**Background**
A firm inspects process plants and pilot production halls for its clients. Its staff walk the same rounds daily to read gauges and look for leaks. It wants a wheeled inspection robot with a camera mast to do those rounds alone, and will build its own fleet.

**Goals**
- Patrol at 5 km/h, for 4 hours on a charge.
- Climb 15° ramps at that speed, and stand on them without power.
- Cross 20 mm door sills.
- Turn on the spot in a 900 mm aisle, and move sideways along a panel without turning away from it.
- Carry 1 kg of sensors on the mast, with the lens at least 650 mm above the floor when level. They look all round without an end stop, and straight up and down. They keep their aim when their motors are off.
- See in unlit rooms and through spray.
- Detect obstacles ahead and to both sides.
- An emergency stop halts all driven motion but keeps picture and network alive.

**Constraints**
- 40 robots a year.
- At most 15,000 euros each in parts and labour, and 5,000 euros for all dedicated tooling.
- At most 80 kg, for the vans' tail lifts.
- At most 950 mm high in any camera position, to pass under pipe racks.
- At least 60 mm clear under the body at all times, for hoses on the floor.
- 36 V supply, drawing at most 400 W on the ramp.
- Existing docks charge at 42 V and 10 A through two contacts, 108 mm apart and 242 mm above the floor, on arms that reach 80 mm forward.
- Dust, wet floors and spray, 0 to 40 °C.
- One person changes the battery with the body covers on.
- The maker is a sheet-metal and machining shop with a small plastics corner. It has no injection presses, and two fitters must finish a robot each week.

The designer's answer:

**What the rounds ask of each wheel**

I budget 65 kg. That is 65 × 9.81 / 4 = 159 N a wheel, and I take 3 g, 478 N, for bumps. A 15° ramp pulls back with 65 × 9.81 × sin 15° = 165 N. On a 127 mm wheel radius that is 21 N·m, or 5.2 N·m a wheel. Rolling resistance adds about 0.4.

**1. Moving sideways: four steered wheels**

Skid steering can't move sideways. It also scrubs: with friction of 0.8, turning on the spot takes 4 × 127 N × 0.2 m = 102 N·m, which is 15 N·m at each wheel. Mecanum wheels of this size have rollers of about 25 mm radius, and moving sideways these would meet a 20 mm sill. So each wheel steers 90° each way, about an axis through the middle of its tyre. Track is 430 and wheelbase 400. The shell, 735 × 538, turns within a circle of about 770 mm.

**2. Room for a battery between turning wheels: hub motors**

Turned sideways, a 254 mm tyre reaches in to 215 − 127 = 88 mm from the centre line. That allows a chassis box 160 wide, with 8 mm to spare, around a pack 130 wide. A gearmotor 120 long beside the tyre would sweep 32 + 120 = 152 mm and leave a box of about 110, too narrow for the pack.

- The direct-drive hub motor gives 6 N·m rated and 18 peak. Lifting a wheel over a 20 mm sill takes 159 × 0.127 × sin 32.6° = 10.9 N·m.
- A spring-applied 10 N·m brake sits inside each stator. Four hold 40 N·m against the ramp's 21.
- The rim and cover are turned 6061 and run on two 6203 bearings. The axle is 42CrMo4, 17 mm with an 8 mm cable bore. A 478 N bump 50.5 mm from its clamp and a 127 N side force at the floor give 40 N·m, or 40,000 / 455 = 88 MPa.

**3. Steering without a tall motor**

Scrubbing a standing tyre takes about 0.8 × 159 N × 0.03 m = 4 N·m. A bought flat actuator gives 8 N·m. Gears of 30 and 46 teeth raise this to about 11 N·m after losses, and set the actuator 57 mm inboard, so that the spindle stays hollow for the wheel's lead. The actuator's peak of 24 N·m would give about 33 at the wheel, so I set the driver's current limit to hold this to 25.

Two 32005 taper bearings carry the spindle, with load centres about 25 mm apart. A side force of 127 N acts 325 mm below the lower one: 41 N·m, or 1.7 kN a bearing, which is little against a static rating of about 30 kN.

The fork is laser-cut 4.76 steel, bent and welded. It stands only on the inboard side, so a wheel comes off with two clamp bolts and one connector.

**4. Keeping four wheels on an uneven floor**

A rigid frame would lift a wheel at each sill. Each steering drive therefore rides on a swing arm: a milled rocker under a 12.7 plate. The wheel rises 25 mm and drops 15.

- Both arms of a side share one stainless shaft, 197 above the floor. When a wheel pushes with force F, load transfer changes its load by F × h / 200, with the centre of mass at height h. The arm returns F × 197 / 200, so most of the pitching cancels.
- At ride height the spring is 7.5 mm short at 29 N/mm: 218 N on an 81 mm lever, which carries 88 N at the wheel.

**5. A stiff chassis from flat sheet**

The two wheels of a side load the chassis wall with 2 × 478 N × 0.137 m = 131 N·m. A 4.76 outrigger is welded to the wall from floor to deck, so these two take the moment as a pair of about 680 N in their own planes. Walls and floor are 2.28 thick 5052, which bends and welds well. The deck is flat 6061, which takes threads.

**6. A camera that sees over things but leaves the electronics reachable**

An upright mast in the middle would stand where the service hatch has to be. One at the tail would put the 5.6 kg head over the rear axle. A steel box tube leaning 45° has its foot 199 mm behind the centre and the pan axis only 38 behind. The lens stands at 737 mm.

Pan and tilt each use a NEMA 14 stepper with a 52:1 worm. The worm's lead angle is atan(1/14) = 4°, under the friction angle of greased bronze at rest, about 6°, so it holds without current; a spur-geared head would need two brakes. Pan is endless through a slip ring. The lidar stands ahead of the pedestal. A lamp fills the second pod, and a wiper clears the camera's window.

| Axis | Needs | Has |
|---|---|---|
| Wheel | 5.6 N·m on the ramp | 6, peak 18 |
| Steering | about 4 N·m | 11, peak 25 |
| Tilt | 1 kg at 86 mm: 0.84 N·m | 2.5 |
| Pan | seals and inertia, under 1 N·m | 2.5 |
| Wiper | 1 N of friction at 52 mm: 0.05 N·m | 0.1 |

**7. A body meant for 5,000 euros of tooling**

An injection mould for this shell would cost many times the limit. One vacuum-forming tool makes it in 3 mm ABS. Such a shell can't have an undercut, so a bent sheet closes the chin. Pods, pedestal and skirts are nylon powder prints, which need no tool.

**8. Spray, heat and wiring**

Sheet walls rise from the deck to a foam seal under the roof. A fan draws air through a filter below the deck, and it leaves through another under the tail. Each wheel lead parts at a connector in the fork, climbs through the spindle's 14 mm bore and loops to its driver. Plugs of different kinds don't fit each other's sockets.

The stop button drops the drive contactor and the drivers' enable line, which closes the brakes, and cuts the head's motor supply. Computer, lidar and camera stay on.

**Making**
- Laser and press brake: chassis, end plates, bay and forks, from a few stock thicknesses.
- Turning: rims, covers, axles, spindles, shafts and sleeves, with bearing seats cut in one chucking.
- Milling: rockers, gear cases and the head's frame.
- Hobbing: the steering gears.
- All four corners use the same pieces. The swing plate turns over for the other hand.
- Bought: tyres, stators, magnet rings, brakes, actuators, steppers, worm sets, dampers, bearings, seals, battery, drivers, computer, lidar and camera.

**Assembly and service**
1. Weld and coat chassis, bay, forks and mast.
2. Build hub motors and corners on the bench. Thread each wheel lead before the fork's post goes in, because its connector can't pass afterwards.
3. Slide the corners onto the pivot shafts, then bolt on tie webs and plates.
4. Fit the wired deck, the battery, the end plates and the shell.
5. Plug in and clamp the wheels. Add skirts, hatch and tower.
6. To change the battery, take off the rear door (its leads don't allow this yet, see below), unplug the pack and undo two tray screws. The tray draws out 300 mm to its stop; with the stop screw out, it comes away with the pack.
7. Two plugs under the hatch and four screws free the whole tower, which must come off before the shell.

**Check against the brief**
- Speed: met to within 0.5%, 624°/s gives 4.98 km/h.
- Four hours: to be tested. 36 × 30 = 1,080 Wh allows 270 W; I estimate 200 W on patrol.
- Ramp: climbing is to be tested; it takes 5.6 of the rated 6 N·m at 65 kg, which leaves little for added mass. Holding is met, 40 against 21 N·m.
- Sills: met, 25 mm of rise and 10.9 of 18 N·m.
- Aisle and sideways travel: met in size, 770 mm circle and 90° of steering; to be tested with the scanners, as a turn leaves only 65 mm to each wall.
- Camera: met for payload, lens height, range and holding at rest, though straight down it sees only the robot's own roof. Only a head that overhangs the shell would show the floor there, so I must ask the buyer whether a slanting look past the shell will do. View in the dark and in spray is to be tested, and whether the worms creep when driving shakes them.
- Obstacles: not met for low objects close to the wheels, otherwise to be tested. The lidar looks ahead and to the sides, but the shell hides low objects close to the wheels, and the pedestal hides about 17° behind. A foot there could be run over, so before release the robot needs safety scanners that see low objects in every direction of travel and open the stop circuit. The model doesn't have these scanners yet. Their number and places are still to be worked out: tyres turned sideways reach 215 + 127 − 269 = 73 mm past the shell, and can cut off a low view. Their fields must change with speed and direction, and a test must show that a ramp ahead, an aisle's walls and the dock don't trip them.
- Emergency stop: met by the circuit; stopping distance to be tested.
- Mass: not shown yet. 65 kg is the budget; 72 would leave 8 for the scanners, so all pieces must be added up with these.
- Height: met, about 835 mm with the pods turned up.
- Clearance: met at 97 mm standing and 72 at full bump, but not shown when one end is at full bump and the other at full droop. That leaves about 64 under the low end before the tyres squash; if loading them leaves under 60, the bump stops must be longer.
- 400 W: to be tested. Driving takes 177 N × 1.38 m/s = 245 W and electronics about 57, so the drives must reach 71% efficiency, or more once the brakes' coils and the scanners are counted.
- Docks: met, contacts at 108 and 242 mm, about 50 mm behind the nose, where the arms reach 80.
- Dust, spray and temperature: to be tested. Before that, the battery door's open slots need a baffle, as they face the pack's plugs, and the bay's heat at 40 °C must be worked out.
- Battery change: not met as drawn. The covers can stay on, but the leads of breaker and charging socket have no slack to let the door off. They need more length, or plugs near the door.
- 40 a year, one a week: to be tested on the first batch.
- Cost and tooling: not costed, and the safety scanners will take thousands of the 15,000 euros. The formed shell, printed covers, common corners and bought drives serve them, but quotes must settle both limits before release.

Trade-offs and open points:
- The finished robot may come nearer 72 kg. The ramp then asks about 6.2 N·m a wheel, just over the rating. The scanners add a little, but a 20 m ramp takes only 20 / 1.38 = 14 s, too short for such an overload to overheat the motors. To stay within 400 W the drives must beat 271 / 343 = 79%, since brake coils and scanners draw power too. That is much for a direct-drive motor at 104 turns a minute, so one must be measured, and a better one found if it falls short, before the rest are ordered.
- Nearly half the mass is unsprung.
- Steering has no brake, so a hard shove can turn a wheel after a stop. The risk assessment must settle whether to add one.
- At full bump the forks clear shell and deck by only about 5 mm, to be checked on the first robot.
- Ratings of bought parts need checking against data sheets before ordering.

design.py (build123d, millimetres) builds the pieces and their assembly, and ends with product, the parts list, where each made piece names the folder of its shop programs. Its other words: bodies: what moves as one, the first standing still; joins: how the copies of a body hold; joints: a tree, each at 0 in the pose drawn; stops: copies that meet at the end of a range; loops: pins that close a linkage; couples: gears, screws, belts and cables; rolls: how it runs on the floor; springs: their two ends; cables: drawn only; order: each copy with the way it comes from, and how far; show: about six seconds of the product at work; along: threaded on before the wire is fixed; bends: pressed aside as the other moves; yearly: how many are made in a year; spec: the ratings, loads, sizes and flows of such a product; drives: what moves each axis; tools: tool points with their payload. Part 1 of 5:

FILE: design.py
"""Four-wheel-steered inspection robot with a lidar and a pan-tilt camera head. -y is forward, +x its left side."""
import math
from functools import cache

from build123d import *


# ---- Axes
TRACK, WHEELBASE = 430, 400
TYRE_D = 254
AXLE_Z = TYRE_D / 2
STEERED = 6
STEER_RANGE, STEER_STOP = 90, 100
PIVOT_Z = 197  # swing arms
PAN_Y, TILT_Z = 38, 735
TILTED, TILT_RANGE, TILT_STOP = 6, 90, 95
WIPE = 72

# ---- Shop standards
STRIP, FINE, THIN, MEDIUM, PLATE, THICK, SLAB = 0.38, 1.21, 1.9, 2.28, 4.76, 6.35, 12.7  # stock sheet and plate
LEAD, TIGHT, SLIDE = 0.5, 0.02, 0.02  # lead-in chamfer; a bearing is tight in its housing (N7) and slides on its shaft (g6)
PLATED = SLIDE + 0.02  # comes off a shaft that takes 10 microns of nickel
PITCH = {2: 0.4, 3: 0.5, 4: 0.7, 5: 0.8, 6: 1, 8: 1.25}
CLEAR = {2: 2.4, 3: 3.4, 4: 4.5, 5: 5.5, 6: 6.6, 8: 9}
TAP_DEPTH = {"rim": 10, "block": 13, "case": 11, "rocker": 15, "earth": 10, "base": 11, "cheek foot": 12, "crown": 10, "sensor": 6, "bracket": 7.2, "sled": 5, "pod": 7}
KEY, KEY_DEPTH, STATOR_KEY, GEAR_KEY = 6, 3.5, 18, 14  # DIN 6885: width, depth in the shaft, lengths
DOWEL, DOWEL_TIGHT, DOWEL_FREE = 5, 4.98, 5.02  # ISO 2338 m6, and its reamed holes
GRUB_FLAT = (7, 1)  # under a set screw: length and depth
CLINCH_HOLE = 6.4  # M5 self-clinching nut
PCB = 1.6

# ---- Chassis
BOX_W, BOX_L, BOX_Z, DECK_Z = 160, 624, 100, 298
DECK_TOP, DECK_X, DECK_WING_Y = DECK_Z + PLATE, 116, 268
DECK_WING_TIP = (244, 275)  # a wing's edge slants away from the steered fork
LAP = 0.3  # play under each flange of front plate and door; two coats of powder take half of it
SIDE_X = BOX_W / 2 - THIN - LAP  # outer face of a chassis side
SIDE_L, SIDE_FLANGE, FLOOR_Z = BOX_L - 9, 22, BOX_Z + 2
BEND_R = {STRIP: 2, FINE: 1.5, THIN: 2.5, MEDIUM: 2.5, PLATE: 7.2}
END_FLANGE, END_SCREW_Y, END_SCREW_Z = 26, BOX_L / 2 - 16, (125, 255)
DECK_SCREWS = [(x, y) for x in (-90, 90) for y in (-242, -55, 55, 242)]
CONTACT_X, CONTACT_Z, CONTACT_HOLE = 54, 242, 14
DOOR_HOLE, DOOR_HOLE_X, DOOR_HOLE_Z = 22.3, 40, 266  # breaker and charging socket
OUTRIGGER_X, OUTRIGGER_Y, OUTRIGGER_Z = 182, 66, PIVOT_Z - 16
LANE = 33  # width of one swing arm on the pivot shaft
TIE_X = OUTRIGGER_X + 2 * LANE
TIE_T, TIE_Z, TIE_BOLTS = 18, (226, 282), [(0, 235), (0, 273)]  # the web between the dampers
PIVOT_D, PIVOT_SPIGOT, PIVOT_BORE = 20, 12, 8.2
PIVOT_SCREW_L, PIVOT_FLANGE, PIVOT_NUT_H = 90, (17.8, 1.3), 11.4  # M8: the flanges of screw and nut span the spigots' holes
BATTERY = (130, 330, 126)
TRAY_Y, TRAY_W, TRAY_Z, TRAY_DRAW = (-202, 296), 149.5, FLOOR_Z + MEDIUM, 300
TRAY_SCREWS, TRAY_STOP = [(-66, 280), (66, 280)], (54, 268)
RAIL_H, RAIL_PLAY = 10, 0.6
PACK_PINS = [(s * (BATTERY[0] + DOWEL + 0.4) / 2, y) for s in (-1, 1) for y in (-130, 130)]
STRAP_W, PAD, PAD_GAP, PAD_Y = 60, (56, 30, 3), 2, 140  # two foam pads, squeezed by a third
STRAP_SCREWS = [(x, s * (BATTERY[1] / 2 + 20)) for x in (-18, 18) for s in (-1, 1)]
CONTROL_BOARD, CONTROL_Y = (110, 76), 52
CONTROL_HOLES = [(x, y) for x in (-50, 50) for y in (-33, 33)]
CONTROL_PLUGS = {"computer": (-33, -31), "light": (-11, -31), "fan": (11, -31), "supply": (33, -31), "power button": (-30, 31), "coil": (-8, 31), "stop": (11, 31),
                 "front left": (48, -13), "rear left": (48, 13), "front right": (-48, -13), "rear right": (-48, 13), "head supply": (-35, 6), "head": (33, 31)}
GROMMETS, GROMMET_HOLE = [(-52, 122), (52, 122)], 26
FAN, FAN_H, FAN_HOLES = 40, 20, 32
STANDOFF_H = 8

# ---- Walls round the electronics, from the deck to the shell's roof
BAY_X, BAY_Y, BAY_FOOT = DECK_X + 0.2, (-302, 314), 14
BAY_SCREWS = [(x, 8.5) for x in (-90, 0, 90)]  # from an end wall's outer face
BAY_SEAL, BAY_GAP = (10, 6), 3.8  # foam tape under the roof, and what the walls' edges leave of it
DRIVER_AT, DRIVER_PITCH = (96, 150), 26
ENTRY_Z, ENTRY_SLOT, ENTRY_LEADS = 422, (72, 20), (6, 5, 3)  # one grommet to a corner: hub motor, servo and encoder
STRIP_ENTRY, STRIP_ENTRY_HOLE = (0, 372), 10
OUTLET_Z, INLET_FILTER, OUTLET_FILTER = 78, (46, 46, 3), (170, 42, 3)  # the outlet's height over the deck; filter mats under the fan and inside the outlet

# ---- Suspension
DAMPER_Z, DAMPER_L, DAMPER_LEAN = 332, 129, 37  # upper eye; length between the eyes at ride height; lean from the upright
DAMPER_FULL, DAMPER_STROKE = 135, 20  # as sold
BUMPER_L, BUMPER_GAP, BUMPER_GIVE = 12, 6, 4
EYE_D, EYE_W, EYE_BORE, SLEEVE_D = 20, 14, 12, 16
SPRING_D, SPRING_WIRE, SPRING_COILS, SPRING_SEAT, SPRING_L, SPRING_FREE = 30, 4, 5, 24, 72, 79.5  # 29 N/mm
BUSH_D, BUSH_L, BUSH_FLANGE = 23, 11.5, 1.5
ROCKER_W, ROCKER_HUB, ROCKER_FOOT, ROCKER_HEAD = LANE - 2 * BUSH_FLANGE - 0.2, 36, (80, 120), 22
ROCKER_X = LANE - BUSH_FLANGE - 0.1
ROCKER_SCREWS = [(x, y) for x in (-19, 19) for y in (89, 111)]
CASE_Z = 306

# ---- Steering drive; heights count from the underside of the gear case
MODULE, GEAR_TEETH, PINION_TEETH, BACKLASH, FACE = 1.5, 46, 30, 0.12, 12
CENTRES = MODULE * (GEAR_TEETH + PINION_TEETH) / 2
CASE_X, CASE_W, CASE_DECK, CASE_H, GEAR_ROOM = (-90, 41), 86, 22, 46, 15
BOSS = (53, 56)
CASE_SCREWS = [(x, s * y) for x, y in ((31, 33), (-30, 35), (-80, 33)) for s in (-1, 1)]
CASE_DOWELS = [(-CENTRES, -36), (-CENTRES, 36)]
CAP_SCREWS, CAP_H = [(x, y) for x in (-20.5, 20.5) for y in (-22, 22)], 14
SERVO_D, SERVO_H, SERVO_SPIGOT, SERVO_PCD = 56, 56, 37, 48  # a flat actuator of the 55 mm class: six M3 in its face
OUTPUT_D, OUTPUT_PILOT, OUTPUT_PCD, OUTPUT_PIN = 34, 14, 26, 4  # its output flange: four M4 and two drive pins
SPINDLE_D, SPINDLE_BORE, SPINDLE_FLANGE, SPINDLE_PCD, SEAL_LAND = 25, 14, 58, 44, 30
TAPER_D, TAPER_W, CUP_W, CIRCLIP = 47, 15, 11.5, 1.75  # bearing 32005
GEAR_Z, GEAR_L, STOP_R = 1, 15, 28
CIRCLIP_Z = GEAR_Z + GEAR_L + TAPER_W
NUT_Z = CIRCLIP_Z + CIRCLIP + TAPER_W
NUT_THREAD, TAB_T, TAB_SLOT = 10, 1.25, (5.2, 2.2)  # for tab washer MB5, DIN 5406: the slot's width and depth
ENCODER_BORE, ENCODER_H = 20, 11

# ---- Fork; x counts outward from the steering axis
FORK_TOP, FORK_GAP, FORK_PLAY = 285, 72, 0.1  # block and post slide in between the cheeks' bare faces
CHEEK_TIP = 18  # at full bump the fork's outer end turns inside the shell's rim
CHEEK = [(CHEEK_TIP, 287), (-37, 287), (-67, 262), (-89, 175), (-89, 100), (-66, 100), (-66, 160), (-42, 247), (-26, 269), (CHEEK_TIP, 272)]
WEB = [(30, FORK_TOP), (-36, FORK_TOP), (-65, 261), (-86, 178)]
CHEEK_SCREWS, FORK_POST = [(-77, 115), (-77, 151)], (-49, 251)
BLOCK_X, BLOCK_Z, CLAMP_X, CLAMP_BOLT = (-88, -66), (100, 160), -50.5, 17
CLAMP_Y, CAP_T = 16, 16
COUPLING_D, COUPLING_L, COUPLING_AT = 13.5, 27, 57  # each half of the wheel lead's connector, and how far down the web they meet
CLIP_T, CLIP_W, CLIP_REACH = 0.8, 12, 14

# ---- Hub motor; z counts outward from the middle of the tyre
TYRE_W, BEAD_D, BEAD_W, RIM_D, TYRE_STRETCH = 64, 170, 54, 186, 1
RIM_BORE, RIM_FACE, RIM_WEB, RIM_PCD, COVER_T = 148, 32.5, 27.5, 161, 4
WELL_D, WELL_Z = 155, (-12, 18)
VALVE_R, VALVE_TURN, VALVE_THREAD = 80.5, 50, 8
DISC_D, DOME_D, DOME_TOP = 214, 90, 45
AXLE_D, AXLE_FLAT, AXLE_BORE, STATOR_BORE = 17, 7, 8, 20
WHEEL_BEARING = (17, 40, 12)  # bearing 6203
STATOR_D, STACK, STATOR_HUB, SLOTS, POLES = 136, (-11, 9), (-8, 14), 27, 30
YOKE_R, CARRIER_Z, CARRIER_HUB = (46, 51.5), (1, 4), 34
TOOTH_W, AIR_GAP = 5.5, 0.6
MAGNET_Z, MAGNET_T, MAGNET_GAP = (-18, 9), 2, 2.5  # the rest of the ring's wall is its steel back
HALL_Z, HALL_R, HALL_SPAN, HALL_SCREW = -19, (38, 70), 100, (43, 40)
CODE_RING = (110, 120, 5)  # the wheel encoder's 90 pairs of poles
BRAKE_D, BRAKE_L, BRAKE_PCD, BRAKE_DISC, BRAKE_PIN_PCD = 90, 22.5, 68, (16.5, 20), 54  # inside the stator

# ---- Shell. A facet is a point on it, the bearing of its outward normal from +x, and the normal's rise
SHELL_Z, SHELL_WALL, SHELL_R, LEAN = 300, 3, 7, 6
NOSE_Y, NOSE_X, BROW = -372, 99, (-362, 396)
HOOD_RISE, TOP_Z, CHANNEL_X = 68, 459, 78
HOOD_END = BROW[0] + (TOP_Z - BROW[1]) * math.tan(math.radians(HOOD_RISE))
NOSE = [((0, NOSE_Y, SHELL_Z), -90, LEAN), ((NOSE_X, NOSE_Y, SHELL_Z), -64, LEAN)]
FLANK = ((269, 0, SHELL_Z), 0, LEAN)
SHOULDER = ((257, 0, 408), 0, 31)
CORNER_AT, CORNER_BEARING = (177, 329), 55
RIDGE, TAIL_SLOPE = ((0, -40, 477), 90, 87), ((0, 272, 460), 90, 48)
SPINE = [*NOSE, ((179, 0, 392), 0, 3), ((179, 0, 392), 0, 22), ((154, 0, 456), 0, 62), ((0, *BROW), -90, HOOD_RISE), ((NOSE_X, *BROW), -62, 60),
         ((0, -198, 462), -90, 84), RIDGE, TAIL_SLOPE, ((0, 366, SHELL_Z), 90, LEAN), ((NOSE_X, 366, SHELL_Z), 67, LEAN)]
FRONT_FENDER = [FLANK, SHOULDER, ((CORNER_AT[0], -CORNER_AT[1], SHELL_Z), -CORNER_BEARING, LEAN), ((0, -340, SHELL_Z), -90, LEAN),
                ((0, -314, 392), -90, 60), ((0, 0, 455), 0, 90), ((0, -160, 455), 90, 28)]
REAR_FENDER = [FLANK, SHOULDER, ((*CORNER_AT, SHELL_Z), CORNER_BEARING, LEAN), ((0, 340, SHELL_Z), 90, LEAN),
               ((0, 243, 453), 90, 36), ((0, 0, 453), 0, 90), ((260, 138, 358), -53, 29), ((0, 70, 358), -90, 20)]
WAIST = [FLANK, ((263, 0, 358), 0, 68), ((0, -190, SHELL_Z), -90, 0), ((0, 190, SHELL_Z), 90, 0), ((0, 0, 420), 0, 90)]
CHANNEL = [((0, 0, TOP_Z), 0, -90), ((CHANNEL_X, 0, TOP_Z), 0, -58)]
ARCH_Z, ARCH_X = 335, 176
BOSS_ALONG, BOSS_IN, SHELL_BOSS = (22, 56), 16, (28, 20)  # bonded mounting bosses
STRIP_Z, STRIP_H, STRIP_T, STRIP_ALONG = 375, 7, 2, 70
STOP_BUTTON, POWER_BUTTON, PANEL_HOLE = (0, 28), (-40, 28), 22.5  # across and down the tail
ANTENNA_AT, ANTENNA_H = (98, 262), 190  # across and along the ridge
SKIRT = [(131, 299), (78, 243), (70, 174)]
SKIRT_FACE = [(268, 299), (265, 243), (262, 190), (257, 174)]
SKIRT_SCREW = (74, 280)
SKIRT_HOLES = [(s * SKIRT_SCREW[0], SKIRT_SCREW[1]) for s in (-1, 1)]
PANEL_T, PANEL_HALF, PANEL_GAP, BOND = 2.5, CHANNEL_X - 3, 0.5, 0.1
HATCH_Y, HATCH_L, HATCH_HOLE = -9, 242, (112, 218)  # over the boards
HATCH_SEAL, HATCH_GAP = (4, 1.5), 1  # foam tape under hatch, pedestal and head plate, squeezed by a third
HATCH_SCREWS, HATCH_BOSS = [(x, HATCH_Y + y) for x in (-68, 68) for y in (-70, 70)], (14, 24, 6)
HATCH_Z, HATCH_COLLAR = TOP_Z + HATCH_GAP, 11

# ---- Lidar, mast and pedestal
LIDAR_Y, LIDAR_Z, LIDAR_D, LIDAR_H, LIDAR_WINDOW = -197, 444, 103, 72, (23, 55)
COLLAR_D, COLLAR_Z, LIDAR_HOLE = 116, 467, 108
COLLAR_BORE, LIDAR_SEAL = LIDAR_D + 4, (3, 4)  # a foam ring in the collar, squeezed by a third
POST_D, POST_TOP = 14, LIDAR_Z - PLATE
LIDAR_POSTS = [(x, y) for x in (-29, 29) for y in (-29, 29)]
MAST_POSTS = [(x, y) for x in (-53, 53) for y in (-32, 32)]
MAST, MAST_WALL, MAST_LEAN, MAST_Y = (70, 50), 2, 45, 199
HEAD_Z = 584
MAST_Z = (POST_TOP + THICK, HEAD_Z - THICK)
MAST_TOP_Y = MAST_Y - (MAST_Z[1] - MAST_Z[0]) * math.tan(math.radians(MAST_LEAN))
MAST_SCREWS, MAST_CABLE_Y = [(x, y) for x in (-24, 24) for y in (-19, 19)], 48
MAST_HOLE, OPENING_R, MAST_HOLE_Y = (126, 108), 8, 194
PEDESTAL_W, PEDESTAL_FOOT, PEDESTAL_TOP = 90, (133, 255), (12, 116)
MAST_SLEEVE = (5.3, 10, 17)  # the mast's screws clamp through these, and not through the pedestal's plastic
PEDESTAL_SCREWS, PEDESTAL_Z = [(x, MAST_Y + y) for x, y in MAST_POSTS], MAST_Z[0] + MAST_SLEEVE[2]

# ---- Head; x and y count from the pan axis
FOOT, FOOT_BOLT = 152, 64
FOOT_Z = HEAD_Z + PLATE
BASE_Z, BASE_TOP, BASE_D, BASE_PCD = FOOT_Z + THICK, 651.5, (124, 114), 113
BODY, BODY_Z, BODY_R, COVER_WALL = (122, 176, 145), 653, 7, 2.5
FLOOR_AT, FLOOR_T = BODY_Z + 3, 10
FLOOR_TOP = FLOOR_AT + FLOOR_T
PAN_BEARING, TILT_BEARING, WORM_BEARING = (25, 37, 7), (20, 32, 7), (6, 19, 6)  # bearings 6805, 6804, 626
PAN_HUB_D, PAN_FLANGE, PAN_PCD, PAN_HUB_Z = 45, 72, 58, (612.5, 658.5)
PAN_LOW = PAN_HUB_Z[0] + 3
PAN_POST_D, PAN_POST_PCD, PAN_POST_TOP, SLIP_RING_D = 44, 35, 698, 12.4
WORM_TEETH, WORM_D, WORM_Z, WORM_WALL = 52, 14, 21, (23, 31)  # module 1, one start
WORM_X = (WORM_TEETH + WORM_D) / 2
WHEEL_BORE, WHEEL_HUB, WHEEL_FACE, WHEEL_Z = 22, 12, 10, 4
NEMA, NEMA_HOLES, NEMA_PILOT, NEMA_L = 35, 26, 22, 34  # NEMA 14
PILOT_PLAY = 0.3  # the stepper lines itself up with the worm before its screws are tightened
CHEEK_X, CHEEK_T, CHEEK_TOP = 43, 15, 790
CHEEK_FOOT, CHEEK_CROWN = 13, 27
CHEEK_BOSS, BOSS_CORD = (36, 4), 1.5  # carries the tilt seal out through the cover, which closes on an O-ring round it
TILT_STOP_R, TILT_PIN_X = 22, CHEEK_X - 4.5
MESH_HOLE, MESH_BORE, FLOOR_SINK, CHEEK_SINK = 5, 9, 4, 5  # a worm bracket slides on its M4 screws until the teeth have 0.04 of play
COVER_SCREWS = [(x, y) for x in (-40, 40) for y in (-79, 79)]
HEAD_BOARD, HEAD_BOARD_Y = (108, 42), -61
HEAD_BOARD_HOLES = [(x, y) for x in (-49, 49) for y in (-9, 16)]
HEAD_PLUGS = {"pan motor": (-36, 16), "pan home": (-20, 16), "slip ring": (0, 16), "tilt motor": (18, 16), "tilt home": (35, 16), "lamp": (-30, -16), "camera": (-12, -16), "wiper": (6, -16)}
HOME_SENSOR, HOME_SCREW = (-22, 0), (-22, 9)
POD_X, POD, POD_R, POD_PLATE_T = 63, (86, 172, 104), 8, 8
POD_HUB, POD_SEAT, POD_SCREW_Y, POD_GRUB_X = 17, 18, 55, 75.5
LENS_X, LENS_Z, GLASS_D, GLASS_T = 110, 2, 62, 2
SLED_Z, SLED_Y, SLED_L, SLED_SCREW = -22, -43, 52, (18, -8)
WIPER_AT, WIPER_PARK, WIPER_SHAFT = (79, -40), 3, 3
WIPER_HUB, WIPER_HUB_Y, WIPER_STEP, WIPER_SCREW_Y = (10, 0.5, 9.5), (-6, 14), (4, 1), 9  # width, bottom and top; the step that clocks the arm
ARM_W, ARM_BENDS, ARM_TIP, ARM_SET = 6, (17, 41), (55, 7), 7  # sprung by 7 degrees, the arm presses with 1 N
BLADE_Y, BLADE_L, BLADE_PIVOT_Z, BLADE_SCREW_Y, BLADE_ROCK = 52, 60, 5.2, 47, 2
WIPER_PEG, WIPER_RING = (WIPER_HUB[0] / 2 + 2.05, 10), (WIPER_SHAFT, 1.5)  # a stop peg, across and along the arm; the shaft's O-ring
SENSOR_AT = (76, -40)

UP = (Align.CENTER, Align.CENTER, Align.MIN)
DOWN = (Align.CENTER, Align.CENTER, Align.MAX)
CUT = Mode.SUBTRACT


# ================================================================ Sketch helpers
def half_section(*corners):
    """The section of a turned piece about z. A corner is (diameter, z) or (diameter, z, chamfer)."""
    at = [Vector(c[0] / 2, c[1]) for c in corners]
    points = []
    for k, corner in enumerate(corners):
        near = (at[k - 1], at[(k + 1) % len(at)])
        points += [at[k] + (p - at[k]).normalized() * corner[2] for p in near] if len(corner) > 2 else [at[k]]
    with BuildSketch(Plane.XZ) as section:
        Polygon(*points, align=None)
    return section.sketch


def outline(corners, radius, plane=Plane.XY):
    """A polygon with rounded corners."""
    with BuildSketch(plane) as shape:
        Polygon(*corners, align=None)
        if radius:
            fillet(shape.vertices(), radius)
    return shape.sketch


def both_sides(corners):
    """Completes an outline that is symmetric about its second axis."""
    return [*corners, *[(-a, b) for a, b in reversed(corners)]]


def bent_section(line, thickness, plane):
    """The section of a bent sheet whose metal lies to the left of the line."""
    at = [Vector(*p) for p in line]
    ways = [(b - a).normalized() for a, b in zip(at, at[1:])]
    lefts = [Vector(-w.Y, w.X) for w in ways]
    back = [p + (a + b) * (thickness / (1 + a.dot(b))) for p, a, b in zip(at, [lefts[0], *lefts], [*lefts, lefts[-1]])]
    with BuildSketch(plane) as section:
        Polygon(*at, *reversed(back), align=None)
        for k in range(1, len(at) - 1):
            inner, outer = (back[k], at[k]) if ways[k - 1].cross(ways[k]).Z > 0 else (at[k], back[k])
            fillet(section.vertices().sort_by_distance(inner)[0], BEND_R[thickness])
            fillet(section.vertices().sort_by_distance(outer)[0], BEND_R[thickness] + thickness)
    return section.sketch


def gear_section(module, teeth, backlash, z=0.0, turn=0.0):
    """Involute teeth of 20 degrees; one tooth lies on +x before the turn."""
    pitch_r = module * teeth / 2
    base_r, root_r, tip_r = pitch_r * math.cos(math.radians(20)), pitch_r - 1.25 * module, pitch_r + module

    def half_angle(r):
        pressure = math.acos(min(base_r / r, 1))
        return math.degrees((math.pi * module - backlash) / (4 * pitch_r) + math.tan(math.radians(20)) - math.radians(20) - math.tan(pressure) + pressure)

    with BuildSketch(Plane.XY.offset(z)) as section:
        with BuildLine():
            for k in range(teeth):
                mid = turn + 360 * k / teeth
                rise, fall = ([polar(r, mid + s * half_angle(r)) for r in (root_r, pitch_r, tip_r)] for s in (-1, 1))
                ThreePointArc(*rise)
                Line(rise[2], fall[2])
                ThreePointArc(*fall[::-1])
                Line(fall[0], polar(root_r, mid + 360 / teeth - half_angle(root_r)))
        make_face()
    return section.sketch


def polar(r, degrees):
    return r * math.cos(math.radians(degrees)), r * math.sin(math.radians(degrees))


def ring_of(pcd, count, start=0):
    return [polar(pcd / 2, start + 360 * k / count) for k in range(count)]


def on(plane, spots):
    """Places on a plane, looking out of it."""
    return [plane.location * Pos(*spot) for spot in spots]


def top(z, spots=((0, 0),)):
    return [Pos(x, y, z) for x, y in spots]


def under(z, spots=((0, 0),)):
    return [Pos(x, y, z) * Rot(180, 0, 0) for x, y in spots]


def facing(point, way):
    return Plane(point, z_dir=way).location


def tapped(d, depth):
    """A blind thread with the drill's run-out under it."""
    Hole(d / 2, depth)
    Hole(round(d - PITCH[d] + 0.01, 1) / 2, depth + 2 * PITCH[d])


def sunk_hole(d, depth):
    """A clearance hole for an ISO 10642 screw."""
    Hole(CLEAR[d] / 2, depth)
    Cone(d / 2, 1.12 * d, 0.62 * d, align=DOWN, mode=CUT)


def seat(d, depth):
    """A bore with its lead-in."""
    Hole(d / 2, depth)
    Cone(d / 2, d / 2 + LEAD, LEAD, align=DOWN, mode=CUT)


def block(x, y, z, mode=Mode.ADD):
    """A box between limits."""
    with Locations((x[0], y[0], z[0])):
        Box(x[1] - x[0], y[1] - y[0], z[1] - z[0], align=Align.MIN, mode=mode)


def set_screw_flat(d, z):
    """On the +x side of a shaft along z."""
    block((d / 2 - GRUB_FLAT[1], d), (-d, d), (z - GRUB_FLAT[0] / 2, z + GRUB_FLAT[0] / 2), CUT)


def facet(point, bearing, rise, side=1):
    """The plane of a shell facet: x runs level along it, y up its slope, z out of it."""
    out, level = polar(math.cos(math.radians(rise)), bearing), polar(1, bearing + 90)
    return Plane((side * point[0], *point[1:]), x_dir=(level[0], side * level[1], 0), z_dir=(side * out[0], out[1], math.sin(math.radians(rise))))


# ================================================================ Shell and covers
def faceted(facets, inset, core=SHELL_R):
    """A block cut by facets on both sides, with rounded edges, lying inset under them."""
    with BuildPart() as body:
        block((-350, 350), (-450, 450), (SHELL_Z - 30, SHELL_Z + 270))
        for point, bearing, rise in facets:
            for side in (1,) if 90 in (abs(bearing), abs(rise)) else (1, -1):
                split(bisect_by=facet(point, bearing, rise, side).offset(-core), keep=Keep.BOTTOM)
        offset(amount=core - inset, kind=Kind.ARC)
    return body.part


@cache
def shell_form(inset):
    """Spine, fenders and waist as one body, with the channel for the teal strip."""
    with BuildPart() as form:
        for facets in (SPINE, FRONT_FENDER, REAR_FENDER, WAIST):
            add(faceted(facets, inset))
        add(faceted(CHANNEL, -inset), mode=CUT)
        split(bisect_by=Plane.XY.offset(SHELL_Z - 3 * inset), keep=Keep.TOP)
    return form.part


def on_facet(row, across, up, side=1):
    return facet(*row, side).location * Pos(across, up)


STRIP_UP = (STRIP_Z - SHELL_Z) / math.cos(math.radians(LEAN))
STRIP_SCREWS = [on_facet(NOSE[1], side * STRIP_ALONG, STRIP_UP, side) for side in (-1, 1)]
STRIP_LEAD = on_facet(NOSE[0], 0, STRIP_UP)
STOP_SEAT, POWER_SEAT = (on_facet(TAIL_SLOPE, -x, -down) for x, down in (STOP_BUTTON, POWER_BUTTON))
ANTENNA_SEAT = on_facet(RIDGE, -ANTENNA_AT[0], -ANTENNA_AT[1])
SHELL_HOLES = [(STRIP_SCREWS, CLEAR[3]), ([STRIP_LEAD], 5), ([STOP_SEAT, POWER_SEAT], PANEL_HOLE), ([ANTENNA_SEAT], 12.2),
               (top(TOP_Z, HATCH_SCREWS), HATCH_COLLAR + 0.5)]
CORNER_FRAMES = [(Pos(sx * CORNER_AT[0], sy * CORNER_AT[1]) * Rot(0, 0, math.degrees(math.atan2(sy * polar(1, CORNER_BEARING)[1], sx * polar(1, CORNER_BEARING)[0]))), -sx * sy)
                 for sx in (1, -1) for sy in (-1, 1)]
BOSS_SEATS = [frame * Pos(-BOSS_IN, way * along) for frame, way in CORNER_FRAMES for along in BOSS_ALONG]


def make_shell():
    with BuildPart() as shell:
        add(shell_form(0))
        add(shell_form(SHELL_WALL), mode=CUT)
        arch = both_sides([(ARCH_X, SHELL_Z - 1), (ARCH_X, SHELL_Z), (NOSE_X, ARCH_Z)])
        extrude(outline(arch, 0, Plane.XZ.offset(300)), 100, dir=(0, -1, 0), mode=CUT)
        with BuildSketch(Plane.XY.offset(400)):  # openings for lidar, mast and hatch
            with Locations((0, LIDAR_Y)):
                Circle(LIDAR_HOLE / 2)
            with Locations((0, MAST_HOLE_Y)):
                RectangleRounded(*MAST_HOLE, OPENING_R)
            with Locations((0, HATCH_Y)):
                RectangleRounded(*HATCH_HOLE, OPENING_R)
        extrude(amount=100, mode=CUT)
        for seats, d in SHELL_HOLES:
            with Locations(*seats):
                Cylinder(d / 2, 4 * SHELL_WALL, mode=CUT)
    return shell.part


def make_shell_boss():
    """Bonded inside a corner of the shell; +x points at the wall"""
    width, height = SHELL_BOSS
    lean = math.tan(math.radians(LEAN))
    foot = BOSS_IN - SHELL_WALL / math.cos(math.radians(LEAN)) - (DECK_TOP - SHELL_Z) * lean
    with BuildPart() as boss:
        extrude(outline([(-8, 0), (foot, 0), (foot - height * lean, height), (2, height), (-8, 12)], 0, Plane.XZ), width / 2, both=True)
        with Locations(*under(0)):
            Hole(3, 8)  # M5 heat-set insert
            Hole(CLEAR[5] / 2, 11)
    return boss.part


CHIN_LINE = [(-364, 334), (-333, DECK_TOP), (-304, DECK_TOP)]
CHIN_SCREWS = [(-90, -318), (90, -318)]


def make_chin():
    """Closes the undercut below the nose, which a formed shell can't have"""
    with BuildPart() as chin:
        extrude(bent_section(CHIN_LINE, THIN, Plane.YZ), 165, both=True)
        slope = Plane((0, *CHIN_LINE[1]), x_dir=(1, 0, 0), z_dir=(0, *polar(1, 45)))
        for side in (-1, 1):
            extrude(outline([(side * 96, -45), (side * 165, -3), (side * 180, -3), (side * 180, -45)], 0, slope), 5, both=True, mode=CUT)
        with Locations(*top(DECK_TOP + THIN, CHIN_SCREWS)):
            Hole(CLEAR[5] / 2, THIN)
    return chin.part


def make_light_strip():
    with BuildPart() as strip:
        add(faceted(NOSE, -STRIP_T))
        add(faceted(NOSE, 0), mode=CUT)
        block((-200, 200), (-400, -320), (STRIP_Z - STRIP_H / 2, STRIP_Z + STRIP_H / 2), Mode.INTERSECT)
        for side, place in zip((-1, 1), STRIP_SCREWS):
            with Locations(place * Pos(side * 55, 0)):
                Box(100, 30, 20, mode=CUT)
            with Locations(place):
                Cylinder(CLEAR[3] / 2, 10, mode=CUT)
    return strip.part


def make_hood_panel():
    """The teal strip on the hood, with the collar round the lidar."""
    slope = 1 / math.tan(math.radians(HOOD_RISE))
    start, seam = BROW[0] + 5, HATCH_Y - HATCH_L / 2 - PANEL_GAP
    lift = PANEL_T * math.hypot(1, slope)
    line = [(start, BROW[1] + 5 * slope), (HOOD_END, TOP_Z), (seam, TOP_Z)]
    relief = [(HOOD_END - 5, TOP_Z - 5 * slope), (HOOD_END, TOP_Z + 0.8), (HOOD_END + 5, TOP_Z)]  # over the formed shell's knee
    below = [(start, 380), line[0], *relief, (0, TOP_Z), (0, 380)]
    above = [(seam, TOP_Z + PANEL_T), (HOOD_END - (lift - PANEL_T) / slope, TOP_Z + PANEL_T), (start, line[0][1] + lift)]
    plan = both_sides([(62, start), (PANEL_HALF, HOOD_END), (PANEL_HALF, seam)])
    with BuildPart() as panel:
        extrude(outline(line + above, 0, Plane.YZ), CHANNEL_X, both=True)
        extrude(outline(plan, 0, Plane.XY.offset(380)), 100, dir=(0, 0, 1), mode=Mode.INTERSECT)
        with Locations((0, LIDAR_Y, COLLAR_Z)):
            Cone(COLLAR_D / 2 + 9, COLLAR_D / 2, 45, align=DOWN)
        fillet(panel.edges().group_by(Axis.Z)[-1], 2.5)
        extrude(outline(below, 0, Plane.YZ), CHANNEL_X, both=True, mode=CUT)
        with Locations((0, LIDAR_Y, COLLAR_Z)):
            Hole(COLLAR_BORE / 2)
    return panel.part


def make_hatch():
    """The middle of the teal strip; it comes off to reach the control board, the computer and the plugs"""
    with BuildPart() as hatch:
        with BuildSketch():
            RectangleRounded(2 * PANEL_HALF, HATCH_L, 1.5)
            with Locations(*[(x, y - HATCH_Y) for x, y in HATCH_SCREWS]):
                Circle(CLEAR[5] / 2, mode=CUT)
        extrude(amount=THIN)
    return hatch.part


def make_roof_seal(opening, margin):
    """Foam tape round an opening in the roof."""
    width, thickness = HATCH_SEAL
    with BuildPart() as seal:
        with BuildSketch():
            for grown, mode in ((margin + width, Mode.ADD), (margin, CUT)):
                RectangleRounded(*(size + 2 * grown for size in opening), OPENING_R + grown, mode=mode)
        extrude(amount=-thickness)
    return seal.part


def make_hatch_boss():
    """Bonded under the shell; its collar comes up through it"""
    collar = SHELL_WALL + HATCH_GAP
    with BuildPart() as boss:
        Box(*HATCH_BOSS, align=DOWN)
        fillet(boss.edges().filter_by(Axis.Z), 3)
        Cylinder(HATCH_COLLAR / 2, collar, align=UP)
        with Locations(*top(collar)):
            Hole(3, 8)  # M5 heat-set insert
            Hole(CLEAR[5] / 2)
    return boss.part


def make_pedestal_cover():
    """Its flange closes the mast's opening on foam tape; it lifts off with mast and head."""
    height = HEAD_Z - HATCH_Z - HATCH_GAP

    def section(k, wall):
        front, back = (a + (b - a) * k for a, b in zip(PEDESTAL_FOOT, PEDESTAL_TOP))
        with BuildSketch(Plane.XY.offset(HATCH_Z + k * height)) as ring:
            with Locations((0, (front + back) / 2)):
                RectangleRounded(PEDESTAL_W - 2 * wall, back - front - 3 * wall, 5 - wall)
        return ring.sketch

    with BuildPart() as cover:
        block((-PANEL_HALF, PANEL_HALF), (HATCH_Y + HATCH_L / 2 + PANEL_GAP, PEDESTAL_FOOT[1] + 8), (HATCH_Z, PEDESTAL_Z))
        fillet(cover.edges().filter_by(Axis.Z).group_by(Axis.Y)[-1], 12)
        loft([section(0.01, 0), section(1, 0)], ruled=True)
        loft([section(-0.02, COVER_WALL), section(1.02, COVER_WALL)], ruled=True, mode=CUT)
        with Locations(*top(PEDESTAL_Z, PEDESTAL_SCREWS)):  # legs down to the mast's foot
            Cylinder(MAST_SLEEVE[1] / 2 + 2.5, MAST_SLEEVE[2], align=DOWN)
            Hole(MAST_SLEEVE[1] / 2 + 0.15, MAST_SLEEVE[2])
    return cover.part


def make_neck_seal():
    """Foam tape under the head plate, where the pedestal's upper edge meets it"""
    (width, thickness), front, back = HATCH_SEAL, PEDESTAL_TOP[0], PAN_Y + FOOT / 2
    with BuildPart() as seal:
        with BuildSketch():
            with Locations((0, (front + back) / 2)):
                for inset, mode in ((0, Mode.ADD), (width, CUT)):
                    RectangleRounded(PEDESTAL_W - 2 * inset, back - front - 2 * inset, 5 - inset, mode=mode)
        extrude(amount=-thickness)
    return seal.part


def make_skirt():
    """Hides the dampers between the wheels; +x is outward."""
    inner = [(x - 3, z) for x, z in reversed(SKIRT_FACE)]
    with BuildPart() as skirt:
        extrude(outline(SKIRT_FACE + inner, 0, Plane.XZ), SKIRT[0][0], both=True)
        with BuildSketch(Plane.YZ.offset(TIE_X)) as face:
            Polygon(*both_sides(SKIRT[::-1]), align=None)
            fillet(face.vertices().group_by(Axis.Y)[0], 16)
        extrude(amount=30, mode=Mode.INTERSECT)
        block((SKIRT_FACE[1][0] - 1.2, 280), (-100, 100), (SKIRT[1][1] - 1, SKIRT[1][1] + 1), CUT)
        with Locations(*on(Plane.YZ.offset(TIE_X + PLATE), SKIRT_HOLES)):
            Cylinder(7, 12.5, align=UP)
        with Locations(*on(Plane.YZ.offset(TIE_X + PLATE + 11), SKIRT_HOLES)):
            Hole(CLEAR[4] / 2, 11)
            Cylinder(4.3, 10, align=UP, mode=CUT)
    return skirt.part


def make_body_cover():
    """Half of the head's centre body; it opens toward +y."""
    w, length, h = BODY
    with BuildPart() as cover:
        block((-w / 2, w / 2), (-length / 2, -0.1), (0, h))
        fillet((cover.edges() - cover.edges().group_by(Axis.Y)[-1] - cover.edges().group_by(Axis.Z)[0]), BODY_R)
        with BuildPart(mode=CUT) as room:
            block((COVER_WALL - w / 2, w / 2 - COVER_WALL), (COVER_WALL - length / 2, 1), (FLOOR_AT - BODY_Z, h - COVER_WALL))
            fillet((room.edges() - room.edges().group_by(Axis.Y)[-1] - room.edges().group_by(Axis.Z)[0]), BODY_R - COVER_WALL)
        crown = [(s * (CHEEK_X + CHEEK_T / 2 - 1), -CHEEK_CROWN) for s in (-1, 1)]
        with Locations(*top(CHEEK_TOP - BODY_Z, crown)):
            Cylinder(5, h - 1 - CHEEK_TOP + BODY_Z, align=UP)
        with Locations(*top(h, crown), *under(0, COVER_SCREWS[::2])):
            sunk_hole(3, 9)
        Cylinder(PAN_FLANGE / 2 + 1, 10, mode=CUT)
        with Locations((0, 0, TILT_Z - BODY_Z)):
            Cylinder(CHEEK_BOSS[0] / 2 + 0.25, w + 2, rotation=(0, 90, 0), mode=CUT)
            Cylinder(CHEEK_BOSS[0] / 2 + 0.8 * BOSS_CORD, w - 2, rotation=(0, 90, 0), mode=CUT)
    return cover.part


def pod(side):
    """A cup that opens toward the centre body, with a recess for its window."""
    w, length, h = POD
    with BuildPart() as cup:
        block((POD_X, POD_X + w), (-length / 2, length / 2), (-h / 2, h / 2))
        fillet(cup.edges() - cup.edges().group_by(Axis.X)[0], POD_R)
        with BuildPart(mode=CUT) as room:
            block((POD_X - 1, POD_X + w - COVER_WALL), (COVER_WALL - length / 2, length / 2 - COVER_WALL), (COVER_WALL - h / 2, h / 2 - COVER_WALL))
            fillet(room.edges() - room.edges().group_by(Axis.X)[0], POD_R - COVER_WALL)
        front = Plane.XZ.offset(length / 2)
        with Locations(*on(front.offset(-1), [(LENS_X, LENS_Z)])):
            Cylinder(GLASS_D / 2 + 2.5, GLASS_T + 1.5, align=DOWN)
        with Locations(*on(front, [(LENS_X, LENS_Z)])):
            Hole(GLASS_D / 2 + 0.3, GLASS_T)
            Hole(GLASS_D / 2 - 3, 6)
        screws = [(POD_X + POD_PLATE_T / 2, y) for y in (-POD_SCREW_Y, POD_SCREW_Y)]
        with Locations(*top(h / 2, screws), *under(-h / 2, screws)):
            sunk_hole(3, 4)
        if side > 0:
            with Locations(*on(front.offset(-1), [WIPER_AT])):  # socket for the wiper motor
                Box(14, 16, 12, align=DOWN)
            with Locations(*on(front.offset(-COVER_WALL), [WIPER_AT])):
                Box(10.2, 12.2, 12, align=DOWN, mode=CUT)
            with Locations(*on(front, [WIPER_AT])):
                Hole(1.8, 4)
                Hole(WIPER_RING[0] / 2 + 0.8 * WIPER_RING[1], WIPER_RING[1] + 0.1)
            across, along_arm = WIPER_PEG
            with Locations(*[front.location * Pos(*WIPER_AT) * Rot(0, 0, turn) * Pos(s * across, along_arm, -1) for s, turn in ((-1, WIPER_PARK), (1, WIPER_PARK - WIPE))]):
                Cylinder(2, 7, align=UP)
        else:
            with Locations(*on(front, [SENSOR_AT])):
                Hole(2.6, 4)
            mirror(about=Plane.YZ, mode=Mode.REPLACE)
    return cup.part


def make_camera_pod():
    return pod(1)


def make_lamp_pod():
    return pod(-1)


WIPER_GRUB = facing((0, WIPER_HUB_Y[0], 4.5), (0, -1, 0))
ARM_LINE = [(WIPER_STEP[0] + 0.1, WIPER_HUB[2]), (ARM_BENDS[0], WIPER_HUB[2]), (ARM_BENDS[1], ARM_TIP[1]), ARM_TIP]


def make_wiper_hub():
    """Stands on the pod's front: z points forward, y along the arm. A set screw holds it on the flat of the motor's shaft."""
    (width, low, high), (step, rise) = WIPER_HUB, WIPER_STEP
    with BuildPart() as hub:
        block((-width / 2, width / 2), WIPER_HUB_Y, (low, high + rise))
        fillet(hub.edges().filter_by(Axis.Z), 3)
        block((-width, width), (step, WIPER_HUB_Y[1]), (high, high + rise), CUT)
        Hole((WIPER_SHAFT + SLIDE) / 2)
        with Locations((0, WIPER_SCREW_Y)):
            Hole(1.5)
        with Locations(WIPER_GRUB):
            Hole(1.5, -WIPER_HUB_Y[0])
    return hub.part


def make_wiper_arm():
    """A leaf spring, drawn as it sits; it presses on the middle of the blade."""
    with BuildPart() as arm:
        extrude(bent_section(ARM_LINE, STRIP, Plane.YZ), ARM_W / 2, both=True)
        for y, d in ((WIPER_SCREW_Y, 3), (BLADE_SCREW_Y, 2)):
            with Locations((0, y)):
                Hole(CLEAR[d] / 2)
    return arm.part


def make_wiper_clip():
    """Comes with the blade, which rocks on its pin; one screw holds it between its lips under the arm."""
    ends, high = (BLADE_SCREW_Y - 3, ARM_TIP[0]), ARM_TIP[1]
    with BuildPart() as clip:
        block((-ARM_W / 2 - 1, ARM_W / 2 + 1), ends, (3.9, high + 0.8))
        block((-ARM_W / 2 - 0.1, ARM_W / 2 + 0.1), ends, (high, high + 1), CUT)
        block((-1.1, 1.1), (BLADE_Y - 2.5, ends[1]), (0, high), CUT)
        with Locations((0, BLADE_Y, BLADE_PIVOT_Z)):
            Cylinder(0.6, ARM_W, rotation=(0, 90, 0))
        with Locations((0, BLADE_SCREW_Y)):
            Hole(1)
    return clip.part


def make_wiper_carrier():
    with BuildPart() as carrier:
        block((-2, 2), (BLADE_Y - BLADE_L / 2, BLADE_Y + BLADE_L / 2), (2.4, 3.6))
        block((-1, 1), (BLADE_Y - 2, BLADE_Y + 2), (3.6, BLADE_PIVOT_Z + 1.4))
        with Locations((0, BLADE_Y, BLADE_PIVOT_Z)):
            Cylinder(0.63, ARM_W, rotation=(0, 90, 0), mode=CUT)
    return carrier.part


def make_wiper_blade():
    """Its lip presses 0.4 into the window."""
    with BuildPart() as blade:
        extrude(outline(both_sides([(0.3, -0.4), (0.8, 1.4), (1.8, 1.7), (1.8, 2.4)]), 0, Plane.XZ.offset(-BLADE_Y)), BLADE_L / 2, both=True)
    return blade.part


# ================================================================ Wheel
def tyre_body(inset):
    with BuildPart() as body:
        with BuildSketch(Plane.XZ):
            with BuildLine():
                flange, shoulder = (RIM_D / 2 + 0.5, BEAD_W / 2), (115 - inset, 27 - inset)
                Polyline((flange[0], -flange[1]), ((BEAD_D - TYRE_STRETCH) / 2, -flange[1]), ((BEAD_D - TYRE_STRETCH) / 2, flange[1]), flange)
                for s in (-1, 1):
                    ThreePointArc((flange[0], s * flange[1]), (104, s * (TYRE_W / 2 - inset)), (shoulder[0], s * shoulder[1]))
                ThreePointArc((shoulder[0], -shoulder[1]), (TYRE_D / 2 - inset, 0), shoulder)
            make_face()
        revolve(axis=Axis.Z)
    return body.part


def make_tyre():
    """Tubeless, with slanted grooves on both sides of one that runs round."""
    grooves, bead, tread, wall = 24, 8.5, 10, 6.5
    with BuildPart() as groove:
        extrude(outline([(-9, 3), (-6, 3), (12, 26), (9, 26)], 0, Plane.YZ.offset(112)), 18, dir=(1, 0, 0))
        add(tyre_body(2), mode=CUT)
    with BuildPart() as tyre:
        add(tyre_body(0))
        with BuildSketch(Plane.XZ):
            with BuildLine():
                toe, shoulder = (BEAD_D / 2 + 5, BEAD_W / 2 - bead), (110, 22)
                Polyline((toe[0], -toe[1]), (BEAD_D / 2 - 5, -toe[1]), (BEAD_D / 2 - 5, toe[1]), toe)
                for s in (-1, 1):
                    ThreePointArc((toe[0], s * toe[1]), (103, s * (TYRE_W / 2 - wall)), (shoulder[0], s * shoulder[1]))
                ThreePointArc((shoulder[0], -shoulder[1]), (TYRE_D / 2 - tread, 0), shoulder)
            make_face()
            with Locations((TYRE_D / 2, 0)):
                Rectangle(4, 2)
        revolve(axis=Axis.Z, mode=CUT)
        with PolarLocations(0, grooves):
            add([groove.part, Rot(0, 0, 180 / grooves) * groove.part.mirror(Plane.XY)], mode=CUT)
    return tyre.part


VALVE_AT, BRAKE_PINS, PIN_DEPTH = polar(VALVE_R, VALVE_TURN), ring_of(BRAKE_PIN_PCD, 3), 8


def make_valve():
    with BuildPart() as valve:
        revolve(half_section((2, -6), (5, -6, LEAD), (5, 0), (8, 0), (8, 4, 1), (0, 4), (0, 2), (2, 2)), Axis.Z)
    return valve.part


def make_rim():
    _, outer, width = WHEEL_BEARING
    floor = RIM_WEB + width
    with BuildPart() as rim:
        revolve(half_section((0, -BEAD_W / 2), (BEAD_D, -BEAD_W / 2, 1), (BEAD_D, WELL_Z[0]), (WELL_D, WELL_Z[0]), (WELL_D, WELL_Z[1]), (BEAD_D, WELL_Z[1]), (BEAD_D, BEAD_W / 2),
                             (RIM_D, BEAD_W / 2, LEAD), (RIM_D, RIM_FACE, LEAD), (0, RIM_FACE)), Axis.Z)
        with BuildSketch(Plane.XZ):  # the dark dome in the middle of the hub disc
            with BuildLine():
                crown = TangentArc((0, DOME_TOP), (DOME_D / 2, RIM_FACE + 2.5), tangent=(1, 0))
                Polyline(crown @ 1, (DOME_D / 2, RIM_FACE), (0, RIM_FACE), crown @ 0)
            make_face()
        revolve(axis=Axis.Z)
        with Locations(*under(-BEAD_W / 2)):
            seat(RIM_BORE, BEAD_W / 2 + MAGNET_Z[1])
            Hole(RIM_BORE / 2 - 1, BEAD_W / 2 + RIM_WEB)
            Hole(14, BEAD_W / 2 + floor + 1)
        with Locations(*under(RIM_WEB)):
            seat(outer - TIGHT, width)
        with Locations(*under(-BEAD_W / 2, COVER_RING)):
            tapped(4, TAP_DEPTH["rim"])
        with Locations(*under(RIM_WEB, BRAKE_PINS)):
            Hole(DOWEL_TIGHT / 2, PIN_DEPTH)
            Hole(DOWEL / 2 - 0.1, PIN_DEPTH + 0.5)
        with Locations(*under(RIM_WEB + PIN_DEPTH + 0.5, BRAKE_PINS)):  # the drill's point
            Cone(0, DOWEL / 2 - 0.1, 0.3 * (DOWEL - 0.2), align=DOWN, mode=CUT)
        with Locations(*top(RIM_FACE, [VALVE_AT])):  # the air's way from the valve to the well
            Hole(2.5, VALVE_THREAD)
            Hole(2.1, RIM_FACE - WELL_Z[1])
    return rim.part


COVER_RING = ring_of(RIM_PCD, 8, 22.5)
COVER_FACE = -BEAD_W / 2 - COVER_T
AXLE_SEAL_Z = -RIM_WEB - WHEEL_BEARING[2] - 7.5


def make_motor_cover():
    _, outer, width = WHEEL_BEARING
    floor, end, lip = -RIM_WEB - width, AXLE_SEAL_Z - 1.5, -BEAD_W / 2 + 3
    with BuildPart() as cover:
        revolve(half_section((24, end), (52, end, 2), (52, COVER_FACE), (RIM_D, COVER_FACE, LEAD), (RIM_D, -BEAD_W / 2, LEAD), (RIM_BORE - 0.04, -BEAD_W / 2), (RIM_BORE - 0.04, lip, LEAD),
                             (RIM_BORE - 6, lip), (RIM_BORE - 6, 1 - RIM_WEB), (CODE_RING[1] + 0.1, 1 - RIM_WEB, LEAD), (CODE_RING[1] + 0.1, -RIM_WEB),
                             (outer - TIGHT, -RIM_WEB, LEAD), (outer - TIGHT, floor), (30, floor, LEAD), (30, AXLE_SEAL_Z), (24, AXLE_SEAL_Z)), Axis.Z)
        with Locations(*under(COVER_FACE, COVER_RING)):
            Hole(CLEAR[4] / 2, COVER_T)
    return cover.part


def make_hub_disc():
    with BuildPart() as disc:
        with BuildSketch():
            Circle(DISC_D / 2)
            Circle(DOME_D / 2 + 0.3, mode=CUT)
            with Locations(VALVE_AT):
                Circle(5, mode=CUT)
        extrude(amount=THIN)
    return disc.part


AXLE_KEY_Z, AXLE_COLLAR, AXLE_PORT, AXLE_PORT_W = sum(STATOR_HUB) / 2 + 0.5, 23, (-26.5, -11.5), 7

def make_axle():
    """Hollow from the clamped end to the port where the leads come out; the flat looks toward -y"""
    end, tip, d = BLOCK_X[1], RIM_WEB + WHEEL_BEARING[2], AXLE_D - PLATED
    with BuildPart() as axle:
        revolve(half_section((AXLE_BORE, end, LEAD), (d, end, LEAD), (d, -RIM_WEB), (AXLE_COLLAR, -RIM_WEB), (AXLE_COLLAR, STATOR_HUB[0]), (STATOR_BORE, STATOR_HUB[0]), (STATOR_BORE, RIM_WEB, LEAD),
                             (d, RIM_WEB), (d, tip, LEAD), (0, tip), (0, AXLE_PORT[1] + 1), (AXLE_BORE, AXLE_PORT[1] + 1)), Axis.Z)
        block((-10, 10), (-10, -AXLE_FLAT), (end, CLAMP_X + 1), CUT)
        with BuildSketch(Plane.XZ.offset(STATOR_BORE / 2 - KEY_DEPTH)):
            with Locations((0, AXLE_KEY_Z)):
                SlotOverall(STATOR_KEY, KEY, rotation=90)
        extrude(amount=5, mode=CUT)
        with BuildSketch(Plane.XZ):
            with Locations((0, sum(AXLE_PORT) / 2)):
                SlotOverall(AXLE_PORT[1] - AXLE_PORT[0], AXLE_PORT_W, rotation=90)
        extrude(amount=12, mode=CUT)
    return axle.part


HALL_POSTS, BRAKE_RING = [polar(HALL_SCREW[0], s * HALL_SCREW[1] - 90) for s in (-1, 1)], ring_of(BRAKE_PCD, 3, 90)


def make_stator_core():
    with BuildPart() as core:
        with BuildSketch(Plane.XY.offset(STACK[0])):
            Circle(STATOR_D / 2)
            Circle(STATOR_D / 2 - 3, mode=CUT)
            with PolarLocations(STATOR_D / 2, SLOTS, 180 / SLOTS):
                Rectangle(10, 2.5, mode=CUT)
            with PolarLocations(58, SLOTS):
                Rectangle(17, TOOTH_W)
            Circle(YOKE_R[1])
            Circle(YOKE_R[0], mode=CUT)
        extrude(amount=STACK[1] - STACK[0])
        with BuildSketch(Plane.XY.offset(CARRIER_Z[0])):
            Circle(YOKE_R[0] + 1)
            with PolarLocations(31, 3, 30):
                Circle(11, mode=CUT)
            with Locations(*BRAKE_RING):
                Circle(CLEAR[4] / 2, mode=CUT)
        extrude(amount=CARRIER_Z[1] - CARRIER_Z[0])
        with Locations((0, 0, STATOR_HUB[0])):
            Cylinder(CARRIER_HUB / 2 - 0.02, STATOR_HUB[1] - STATOR_HUB[0], align=UP)
        Hole((STATOR_BORE - 2 * TIGHT) / 2)
        block((-3, 3), (-STATOR_BORE / 2 - 2.8, 0), STATOR_HUB, CUT)
        with Locations(*top(HALL_Z, HALL_POSTS)):
            Cylinder(3.2, CARRIER_Z[0] - HALL_Z, align=UP)
        with Locations(*under(HALL_Z, HALL_POSTS)):
            Hole(1.5, 7)
    return core.part


def make_stator_winding():
    """Wire fills six tenths of what is drawn"""
    middle, stack, inner = sum(STACK) / 2, STACK[1] - STACK[0], YOKE_R[1] + 0.5
    with BuildPart() as coil:
        with BuildSketch(Plane.YZ.offset(inner)):
            with Locations((0, middle)):
                RectangleRounded(11.4, stack + 11, 4.5)
                Rectangle(TOOTH_W, stack, mode=CUT)
        extrude(amount=12.5)
    with BuildPart() as winding:
        revolve(half_section((2 * inner - 5, STACK[1] + 1), (2 * inner + 3, STACK[1] + 1), (2 * inner + 3, STACK[1] + 4), (2 * inner - 5, STACK[1] + 4)), Axis.Z)
        with PolarLocations(0, SLOTS):
            add(coil.part)
    return winding.part


def make_brake_case():
    """Magnet, springs, armature and end plate; it sits on the stator's hub, with its back at z = 0"""
    low, high = BRAKE_DISC
    with BuildPart() as case:
        revolve(half_section((CARRIER_HUB, 0, LEAD), (BRAKE_D, 0, LEAD), (BRAKE_D, BRAKE_L, LEAD), (66, BRAKE_L), (66, high), (83, high), (83, low), (66, low), (66, 11), (CARRIER_HUB, 11)), Axis.Z)
        with Locations(*under(0, BRAKE_RING)):
            Hole(2, 9)
    return case.part


def make_brake_disc():
    """Floats on three pins in the rim; drawn released"""
    low, high = BRAKE_DISC[0] + 0.05, BRAKE_DISC[1] - 0.05
    with BuildPart() as disc:
        revolve(half_section((42, low), (82, low), (82, high), (65, high), (65, BRAKE_L), (42, BRAKE_L)), Axis.Z)
        with Locations(*top(BRAKE_L, BRAKE_PINS)):
            seat(DOWEL + 0.1, BRAKE_L - low)
    return disc.part


def make_magnet_ring():
    with BuildPart() as ring:
        with BuildSketch(Plane.XY.offset(MAGNET_Z[0])):
            Circle(RIM_BORE / 2 - 0.03)
            Circle(STATOR_D / 2 + AIR_GAP, mode=CUT)
            with PolarLocations(STATOR_D / 2 + AIR_GAP, POLES):
                Rectangle(2 * MAGNET_T, MAGNET_GAP, mode=CUT)
        extrude(amount=MAGNET_Z[1] - MAGNET_Z[0])
    return ring.part


def make_hall_board():
    """Three Hall sensors under the ends of the magnets, and the encoder's reader over the code ring"""
    with BuildPart() as board:
        with BuildSketch():
            Circle(HALL_R[1])
            Circle(HALL_R[0], mode=CUT)
            Polygon((0, 0), polar(120, 90 - HALL_SPAN / 2), polar(120, 90 + HALL_SPAN / 2), align=None, mode=Mode.INTERSECT)
            with Locations(*[(x, -y) for x, y in HALL_POSTS]):
                Circle(1.6, mode=CUT)
        extrude(amount=PCB)
    return board.part


# ================================================================ Fork
SPINDLE_RING = ring_of(SPINDLE_PCD, 6, 30)
SPINDLE_SPIGOT, FORK_PIN, FORK_FIT = 22, (SPINDLE_PCD / 2, 0), FORK_GAP - FORK_PLAY
WEB_DOWN = Vector(WEB[3][0] - WEB[2][0], 0, WEB[3][1] - WEB[2][1]).normalized()
WEB_FACE = Plane((WEB[2][0], 0, WEB[2][1]), x_dir=WEB_DOWN, z_dir=WEB_DOWN.cross(Vector(0, 1, 0))).offset(PLATE)  # its lower leg, seen from the wheel
COUPLING = WEB_FACE.location * Pos(COUPLING_AT, 0, COUPLING_D / 2 + CLIP_T) * Rot(0, -90, 0)
CLIP_AT = COUPLING_AT - COUPLING_L / 2
CLIP_HOLE = WEB_FACE.location * Pos(CLIP_AT, CLIP_REACH)
